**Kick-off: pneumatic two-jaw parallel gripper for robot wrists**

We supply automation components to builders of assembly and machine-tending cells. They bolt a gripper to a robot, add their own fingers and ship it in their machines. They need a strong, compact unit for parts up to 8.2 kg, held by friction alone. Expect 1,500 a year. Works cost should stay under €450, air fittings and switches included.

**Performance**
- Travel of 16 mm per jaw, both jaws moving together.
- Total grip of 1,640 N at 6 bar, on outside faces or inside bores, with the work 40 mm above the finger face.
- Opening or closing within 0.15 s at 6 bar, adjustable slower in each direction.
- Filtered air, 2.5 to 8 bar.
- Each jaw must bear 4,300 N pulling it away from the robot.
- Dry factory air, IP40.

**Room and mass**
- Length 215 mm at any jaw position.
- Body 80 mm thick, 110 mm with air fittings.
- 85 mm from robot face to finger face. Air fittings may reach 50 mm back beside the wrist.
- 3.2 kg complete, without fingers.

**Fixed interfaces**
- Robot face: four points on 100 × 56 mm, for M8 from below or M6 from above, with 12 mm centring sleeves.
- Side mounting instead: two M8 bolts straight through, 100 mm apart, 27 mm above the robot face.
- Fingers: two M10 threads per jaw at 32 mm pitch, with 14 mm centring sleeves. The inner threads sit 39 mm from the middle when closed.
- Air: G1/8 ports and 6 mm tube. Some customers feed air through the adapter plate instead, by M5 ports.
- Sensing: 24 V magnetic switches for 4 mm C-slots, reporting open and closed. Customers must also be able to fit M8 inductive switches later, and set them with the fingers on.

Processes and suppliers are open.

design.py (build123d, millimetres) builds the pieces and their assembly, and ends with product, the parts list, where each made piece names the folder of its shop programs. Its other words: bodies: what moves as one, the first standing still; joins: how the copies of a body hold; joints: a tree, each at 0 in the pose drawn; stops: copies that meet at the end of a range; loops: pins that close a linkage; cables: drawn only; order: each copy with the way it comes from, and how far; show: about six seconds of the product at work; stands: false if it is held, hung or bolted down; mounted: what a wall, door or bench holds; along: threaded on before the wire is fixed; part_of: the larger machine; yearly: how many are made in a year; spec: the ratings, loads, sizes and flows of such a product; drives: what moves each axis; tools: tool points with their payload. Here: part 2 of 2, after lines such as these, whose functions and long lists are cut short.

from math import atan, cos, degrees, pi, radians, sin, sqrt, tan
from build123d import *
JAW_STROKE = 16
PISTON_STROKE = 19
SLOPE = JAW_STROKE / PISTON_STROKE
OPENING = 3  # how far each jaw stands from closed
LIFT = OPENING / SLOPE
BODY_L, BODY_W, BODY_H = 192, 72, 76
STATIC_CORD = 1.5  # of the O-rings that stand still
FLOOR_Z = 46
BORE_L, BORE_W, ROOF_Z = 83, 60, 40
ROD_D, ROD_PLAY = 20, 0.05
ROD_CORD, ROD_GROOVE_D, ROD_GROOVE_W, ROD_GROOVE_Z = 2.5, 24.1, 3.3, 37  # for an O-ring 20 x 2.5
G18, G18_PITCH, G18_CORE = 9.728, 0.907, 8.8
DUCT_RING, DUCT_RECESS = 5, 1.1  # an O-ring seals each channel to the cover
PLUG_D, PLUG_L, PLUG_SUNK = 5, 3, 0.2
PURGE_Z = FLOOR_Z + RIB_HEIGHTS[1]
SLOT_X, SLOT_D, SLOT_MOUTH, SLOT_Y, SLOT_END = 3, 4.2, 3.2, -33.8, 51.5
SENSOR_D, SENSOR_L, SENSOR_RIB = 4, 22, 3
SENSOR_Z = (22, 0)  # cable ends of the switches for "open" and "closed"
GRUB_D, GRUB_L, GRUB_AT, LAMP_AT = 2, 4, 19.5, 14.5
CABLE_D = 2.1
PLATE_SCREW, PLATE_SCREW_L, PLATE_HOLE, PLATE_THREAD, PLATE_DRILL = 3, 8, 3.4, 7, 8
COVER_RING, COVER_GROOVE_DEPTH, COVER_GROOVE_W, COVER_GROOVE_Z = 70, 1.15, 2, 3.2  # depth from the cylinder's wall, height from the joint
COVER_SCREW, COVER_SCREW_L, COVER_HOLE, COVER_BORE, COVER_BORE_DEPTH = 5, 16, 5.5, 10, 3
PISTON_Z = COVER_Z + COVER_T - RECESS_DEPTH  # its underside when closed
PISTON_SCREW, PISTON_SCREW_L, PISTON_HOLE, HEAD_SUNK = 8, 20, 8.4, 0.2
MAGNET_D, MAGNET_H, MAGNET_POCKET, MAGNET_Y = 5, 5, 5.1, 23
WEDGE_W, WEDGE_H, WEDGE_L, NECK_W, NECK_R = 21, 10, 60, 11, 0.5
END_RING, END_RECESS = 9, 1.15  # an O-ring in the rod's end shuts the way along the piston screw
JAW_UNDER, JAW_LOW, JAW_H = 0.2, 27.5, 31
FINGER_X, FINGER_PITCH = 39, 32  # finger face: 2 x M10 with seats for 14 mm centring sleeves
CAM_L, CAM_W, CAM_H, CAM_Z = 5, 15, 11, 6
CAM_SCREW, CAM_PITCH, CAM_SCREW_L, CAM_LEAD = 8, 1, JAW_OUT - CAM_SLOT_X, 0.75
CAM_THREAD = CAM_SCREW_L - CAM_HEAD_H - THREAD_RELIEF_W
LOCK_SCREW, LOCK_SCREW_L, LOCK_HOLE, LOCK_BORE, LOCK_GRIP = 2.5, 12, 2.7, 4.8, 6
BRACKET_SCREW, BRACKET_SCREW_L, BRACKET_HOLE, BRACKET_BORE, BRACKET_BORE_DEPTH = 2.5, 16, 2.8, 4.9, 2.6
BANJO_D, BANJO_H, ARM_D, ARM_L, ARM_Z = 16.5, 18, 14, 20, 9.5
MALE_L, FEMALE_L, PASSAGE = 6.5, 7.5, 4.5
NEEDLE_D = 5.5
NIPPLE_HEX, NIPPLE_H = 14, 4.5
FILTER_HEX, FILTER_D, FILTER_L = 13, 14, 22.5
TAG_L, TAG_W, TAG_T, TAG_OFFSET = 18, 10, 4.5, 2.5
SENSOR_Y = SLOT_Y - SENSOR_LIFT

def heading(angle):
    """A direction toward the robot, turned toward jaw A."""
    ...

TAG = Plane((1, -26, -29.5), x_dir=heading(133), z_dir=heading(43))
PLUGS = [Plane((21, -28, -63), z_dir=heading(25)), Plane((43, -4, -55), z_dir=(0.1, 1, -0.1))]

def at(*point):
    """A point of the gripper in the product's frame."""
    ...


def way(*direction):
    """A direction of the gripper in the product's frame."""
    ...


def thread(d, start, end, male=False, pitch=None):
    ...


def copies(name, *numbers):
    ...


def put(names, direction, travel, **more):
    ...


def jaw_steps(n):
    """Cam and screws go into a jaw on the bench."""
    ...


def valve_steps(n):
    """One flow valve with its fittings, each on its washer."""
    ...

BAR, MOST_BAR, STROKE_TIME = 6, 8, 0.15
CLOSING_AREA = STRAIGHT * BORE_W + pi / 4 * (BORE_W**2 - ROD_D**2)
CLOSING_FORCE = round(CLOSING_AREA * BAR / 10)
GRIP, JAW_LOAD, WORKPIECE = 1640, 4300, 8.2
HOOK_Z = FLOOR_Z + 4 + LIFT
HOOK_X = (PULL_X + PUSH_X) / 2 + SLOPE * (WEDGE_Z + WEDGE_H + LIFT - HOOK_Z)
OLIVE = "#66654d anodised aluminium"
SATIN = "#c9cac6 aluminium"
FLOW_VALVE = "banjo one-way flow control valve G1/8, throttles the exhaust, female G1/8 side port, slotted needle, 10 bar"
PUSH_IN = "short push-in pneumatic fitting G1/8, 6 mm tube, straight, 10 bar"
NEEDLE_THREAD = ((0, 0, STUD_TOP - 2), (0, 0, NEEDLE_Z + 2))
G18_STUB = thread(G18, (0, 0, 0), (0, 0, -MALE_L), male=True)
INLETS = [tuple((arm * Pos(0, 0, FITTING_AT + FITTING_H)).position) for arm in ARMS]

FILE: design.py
product = {
    "name": "Pneumatic parallel gripper, size 160",
    "yearly": 1500,
    "part_of": "industrial robot",
    "stands": False,
    "mounted": ["Housing-1"],
    "pieces": {
        "Housing": {"folder": "housing", "material": "aluminium 7075-T6", "finish": OLIVE},
        "Base jaw": {"folder": "base_jaw", "material": "case-hardening steel 16MnCr5", "finish": "#55565a steel"},
        "Wedge hook": {"folder": "wedge_hook", "material": "case-hardening steel 16MnCr5", "finish": "steel"},
        "Piston": {"folder": "piston", "material": "aluminium 6061-T6", "finish": OLIVE},
        "Base cover": {"folder": "base_cover", "material": "aluminium 7075-T6", "finish": OLIVE},
        "Top plate": {"folder": "top_plate", "material": "stainless steel 304", "finish": "stainless steel"},
        "Switch cam": {"folder": "switch_cam", "material": "free-cutting steel 11SMnPb30", "finish": "blackened steel",
                       "threads": [thread(CAM_SCREW, (0, 0, 0), (0, 0, CAM_L), pitch=CAM_PITCH)]},
        "Cam adjusting screw": {"folder": "cam_adjusting_screw", "material": "free-cutting steel 11SMnPb30", "finish": "blackened steel",
                                "threads": [thread(CAM_SCREW, (0, 0, 0), (0, 0, CAM_THREAD), male=True, pitch=CAM_PITCH)]},
        "Sensor bracket": {"folder": "sensor_bracket", "material": "PA6-GF30", "finish": "black plastic"},
        "Finger sleeve": {"folder": "finger_sleeve", "material": "bearing steel 100Cr6", "finish": "steel"},
        "Mounting sleeve": {"folder": "mounting_sleeve", "material": "bearing steel 100Cr6", "finish": "steel"},
        "Label": {"folder": "label", "material": "PET", "finish": "#1230a0 plastic"},
        "Piston screw": {"bought": f"ISO10642 M{PISTON_SCREW}x{PISTON_SCREW_L}"},
        "Plate screw": {"bought": f"ISO10642 M{PLATE_SCREW}x{PLATE_SCREW_L}", "finish": "zinc steel"},
        "Cover screw": {"bought": f"ISO7380 M{COVER_SCREW}x{COVER_SCREW_L}", "finish": "zinc steel"},
        "Bracket screw": {"bought": f"ISO4762 M{BRACKET_SCREW}x{BRACKET_SCREW_L}", "finish": "zinc steel"},
        "Cam locking screw": {"bought": f"ISO4762 M{LOCK_SCREW}x{LOCK_SCREW_L}"},
        "Port plug": {"bought": f"ISO4026 M{PLUG_D}x{PLUG_L}", "finish": "zinc steel"},
        "Sensor screw": {"bought": f"ISO4026 M{GRUB_D}x{GRUB_L}", "finish": "blackened steel"},
        "Magnet": {"bought": f"MAGNET {MAGNET_D}x{MAGNET_H}"},
        "Rod seal": {"bought": f"ORING {ROD_D}x{ROD_CORD}", "material": "rubber NBR"},
        "Rod end seal": {"bought": f"ORING {END_RING}x{STATIC_CORD}", "material": "rubber NBR"},
        "Channel seal": {"bought": f"ORING {DUCT_RING}x{STATIC_CORD}", "material": "rubber NBR"},
        "Cover seal": {"bought": f"O-ring seal {COVER_RING} x {STATIC_CORD}, NBR 70", "material": "rubber NBR", "finish": "black rubber", "grams": 0.5},
        "Quad ring": {"bought": "quad ring seal 66.27 x 3.53, NBR 70", "material": "rubber NBR", "finish": "black rubber", "grams": 2.7},
        "Sealing washer": {"bought": "nylon sealing washer for G1/8", "material": "PA6", "finish": "white plastic", "grams": 0.1},
        "Valve stud": {"bought": FLOW_VALVE, "material": "brass", "finish": SATIN, "grams": 19, "threads": [G18_STUB, thread(NEEDLE_D, *NEEDLE_THREAD, pitch=0.5)]},
        "Valve needle": {"bought": FLOW_VALVE, "material": "brass", "finish": "#6b5f3c brass", "grams": 2.6, "threads": [thread(NEEDLE_D, *NEEDLE_THREAD, male=True, pitch=0.5)]},
        "Banjo ring": {"bought": FLOW_VALVE, "material": "zinc", "finish": "#77797a zinc", "grams": 21,
                       "threads": [thread(G18, (ARM_L, 0, ARM_Z), (ARM_L - FEMALE_L, 0, ARM_Z))]},
        "Double nipple": {"bought": "double nipple G1/8", "material": "brass", "finish": "nickel", "grams": 12,
                          "threads": [G18_STUB, thread(G18, (0, 0, NIPPLE_H), (0, 0, NIPPLE_H + MALE_L), male=True)]},
        "Inline filter": {"bought": "in-line air filter G1/8, female both ends, 10 bar", "material": "aluminium", "finish": "#1558a8 anodised aluminium", "grams": 6,
                          "threads": [thread(G18, (0, 0, 0), (0, 0, FEMALE_L)), thread(G18, (0, 0, FILTER_L), (0, 0, FILTER_L - FEMALE_L))]},
        "Push-in fitting": {"bought": PUSH_IN, "material": "brass", "finish": "nickel", "grams": 8, "threads": [G18_STUB]},
        "Release collar": {"bought": PUSH_IN, "material": "acetal (POM)", "finish": "#1c48b0 plastic", "grams": 0.3},
        "Slot sensor": {"bought": "magnetic switch for 4 mm C-slot, PNP, normally open, 10 to 30 V DC, 50 mA", "material": "PA6-GF30", "finish": "black plastic", "grams": 0.6,
                        "threads": [thread(GRUB_D, (0, -SENSOR_D / 2, GRUB_AT), (0, SENSOR_D / 2, GRUB_AT))]},
        "Cable tag": {"bought": "cable marker sleeve, translucent, 18 mm", "material": "PVC", "finish": "#c4c6c2 plastic", "grams": 0.7},
        "Sensor plug": {"bought": "moulded cable plug M8 A, 3 pins, straight, 60 V, 3 A", "material": "TPU", "finish": "black plastic", "grams": 5},
    },
    "bodies": {
        "housing": ["Housing-1"],
        "piston": ["Piston-1", "Wedge hook-1", "Piston screw-1", "Rod end seal-1", "Quad ring-1", "Magnet-1", "Magnet-2"],
        "jaw A": ["Base jaw-1", "Switch cam-1", "Cam adjusting screw-1", "Cam locking screw-1"],
        "jaw B": ["Base jaw-2", "Switch cam-2", "Cam adjusting screw-2", "Cam locking screw-2", "Finger sleeve-1"],
    },
    "joins": [
        *[[magnet, "Piston-1", "glue"] for magnet in copies("Magnet", 1, 2)],
        ["Label-1", "Housing-1", "glue"],
        # The sleeves slip into their seats and stick in the grease until the adapter or a finger shuts them in
        *[[ring, "Housing-1", "rests"] for ring in copies("Mounting sleeve", 1, 2)],
        ["Finger sleeve-1", "Base jaw-2", "rests"],
        # Thread locker on the piston screw and thread sealant on the plugs; a key undoes both
        ["Piston screw-1", "Wedge hook-1", "glue"],
        *[[plug, "Base cover-1", "glue"] for plug in copies("Port plug", 1, 2)],
        ["Port plug-3", "Housing-1", "glue"],
    ],
    "joints": [
        {"name": "piston", "type": "slide", "on": "housing", "moves": "piston", "at": at(0, 0, ROD_GROOVE_Z), "axis": way(0, 0, 1), "range": [-LIFT, PISTON_STROKE - LIFT]},
        *[{"name": name, "type": "slide", "on": "housing", "moves": name, "at": at(s * (FINGER_X + OPENING), 0, PURGE_Z), "axis": way(s, 0, 0), "range": [-OPENING, JAW_STROKE - OPENING]}
          for name, s in (("jaw A", 1), ("jaw B", -1))],
    ],
    # Each hook slides on flat faces in its jaw's T-slot
    "loops": [{"between": ["piston", name], "type": "slot", "at": at(s * HOOK_X, 0, HOOK_Z), "axis": way(0, 1, 0), "along": way(s * SLOPE, 0, -1)} for name, s in (("jaw A", 1), ("jaw B", -1))],
    "stops": [
        {"joint": "piston", "at": -LIFT, "between": ["Piston-1", "Base cover-1"]},
        {"joint": "piston", "at": PISTON_STROKE - LIFT, "between": ["Piston-1", "Housing-1"]},
    ],
    # The closing side's area at 6 and at 8 bar; opening gives 8% more. Friction leaves 1,640 N of grip at 6 bar
    "drives": [{"joint": "piston", "by": ["Housing-1", "Piston-1"], "rated": CLOSING_FORCE, "peak": round(CLOSING_AREA * MOST_BAR / 10), "speed": round(PISTON_STROKE / STROKE_TIME), "brake": False}],
    "tools": [{"on": "Base jaw-1", "at": at(FINGER_X + FINGER_PITCH / 2 + OPENING, 0, FLOOR_Z + JAW_H), "payload_kg": WORKPIECE}],
    # Air: 2.5 to 8 bar from the robot's 5/2 valve, 154 cm3 a double stroke; A opens, B closes. Nothing in the gripper holds the work if the air fails.
    # Supply rail: 24 V DC from the robot's input module, 10 mA for each switch and 50 mA at most from its output.
    # Switch "open" (Slot sensor-1) -> first cable (+24 V, 0 V, signal) -> Sensor plug-1 -> input 1 of the robot.
    # Switch "closed" (Slot sensor-2) -> second cable (+24 V, 0 V, signal) -> Sensor plug-2 -> input 2 of the robot.
    "cables": [
        {"d": CABLE_D, "finish": "black rubber", "through": [["housing", at(*point), way(*direction)] for point, direction in route]}
        for route in (
            [((SLOT_X, SENSOR_Y, SENSOR_Z[0]), heading(0)), ((SLOT_X, SENSOR_Y, 0), heading(0)), ((6.5, -32, -22), heading(13)), (PLUGS[0].origin, PLUGS[0].z_dir)],
            [((-SLOT_X, SENSOR_Y, SENSOR_Z[1]), heading(0)), (TAG.origin, TAG.z_dir), (TAG.origin + TAG.z_dir * TAG_L, TAG.z_dir), ((32, -21, -51), (0.85, 0.45, -0.25)), (PLUGS[1].origin, PLUGS[1].z_dir)],
        )
    ],
    "order": [
        {"put": ["Housing-1"]},
        put(["Rod seal-1"], (0, 0, 1), 45),  # folded to pass the bore
        *jaw_steps(1),
        *jaw_steps(2),
        put(["Wedge hook-1"], (0, 0, 1), 70, aside={name: way(s * WEDGE_L / 2, 0, 0) for n, s in ((1, 1), (2, -1)) for name in (f"Base jaw-{n}", f"Switch cam-{n}", f"Cam adjusting screw-{n}", f"Cam locking screw-{n}")}),
        put(["Rod end seal-1"], (0, 0, -1), 15),
        {"group": "piston", "steps": [{"put": ["Piston-1"]}, put(["Quad ring-1"], (0, 0, -1), 15), put(copies("Magnet", 1, 2), (0, 0, 1), 10)]},
        put(["@piston"], (0, 0, -1), 35),
        put(["Piston screw-1"], (0, 0, -1), 40),
        put(copies("Channel seal", 1, 2), (0, 0, -1), 15),
        {"group": "cover", "steps": [{"put": ["Base cover-1"]}, put(["Cover seal-1"], (0, 0, 1), 10)]},
        put(["@cover"], (0, 0, -1), 15),
        put(copies("Cover screw", 1, 2, 3, 4), (0, 0, -1), 25),
        put(copies("Port plug", 1, 2), (0, 0, -1), 10),
        put(["Port plug-3"], (0, -1, 0), 10),
        put(["Top plate-1"], (0, 0, 1), 10),
        put(copies("Plate screw", 1, 2, 3, 4), (0, 0, 1), 15),
        put(["Sensor bracket-1"], (1, 0, 0), 35),
        put(copies("Bracket screw", 1, 2, 3), (1, 0, 0), 40),
        put(["Sensor bracket-2"], (-1, 0, 0), 35),
        put(copies("Bracket screw", 4, 5, 6), (-1, 0, 0), 40),
        put(copies("Mounting sleeve", 1, 2), (0, 0, -1), 10),
        put(["Finger sleeve-1"], (0, 0, 1), 10),
        put(["Label-1"], (0, -1, 0), 10),
        *valve_steps(1),
        *valve_steps(2),
        put(copies("Slot sensor", 1, 2), (0, 0, -1), 50),
        put(copies("Sensor screw", 1, 2), (0, -1, 0), 10),
        put(["Cable tag-1", "Sensor plug-1", "Sensor plug-2"], (0, 0, -1), 30),  # they come on the sensors' cables, as the screws come in the sensors
    ],
    "show": [
        {"move": {"piston": PISTON_STROKE - LIFT}, "seconds": 1.2},
        {"move": {"piston": -LIFT}, "seconds": 1.4},
        {"move": {"piston": PISTON_STROKE - LIFT}, "seconds": 1.2},
        {"move": {"piston": -LIFT}, "seconds": 1.4},
        {"move": {"piston": 0}, "seconds": 0.8},
    ],
    "spec": {
        "grams": 2600 + 160,
        "size": [None, None, BODY_L],
        "volts": 24,
        "ip": 40,
        "work": [{"drive": "piston", "by": "fluid", "out": "jaw A", "travel": JAW_STROKE, "newtons": GRIP / 2, "rated": CLOSING_FORCE}],
        "loads": [
            {"in": "Housing-1", "bar": MOST_BAR},
            {"on": "Base jaw-1", "newtons": JAW_LOAD, "way": way(0, 0, 1), "at": at(FINGER_X + FINGER_PITCH / 2 + OPENING, 0, FLOOR_Z + JAW_H)},
        ],
        "mates": [["Housing-1", "G1/8"], ["Housing-1", "M8"], ["Base jaw-1", "M10"]],
        "flows": [
            {"of": "air", "bar": BAR, "in": at(*INLETS[0]), "out": at(20, 0, PISTON_Z + LIFT / 2), "bore": 2},
            {"of": "air", "bar": BAR, "in": at(*INLETS[1]), "out": at(-25, 0, ROOF_Z - 3), "bore": 2},
        ],
    },
}
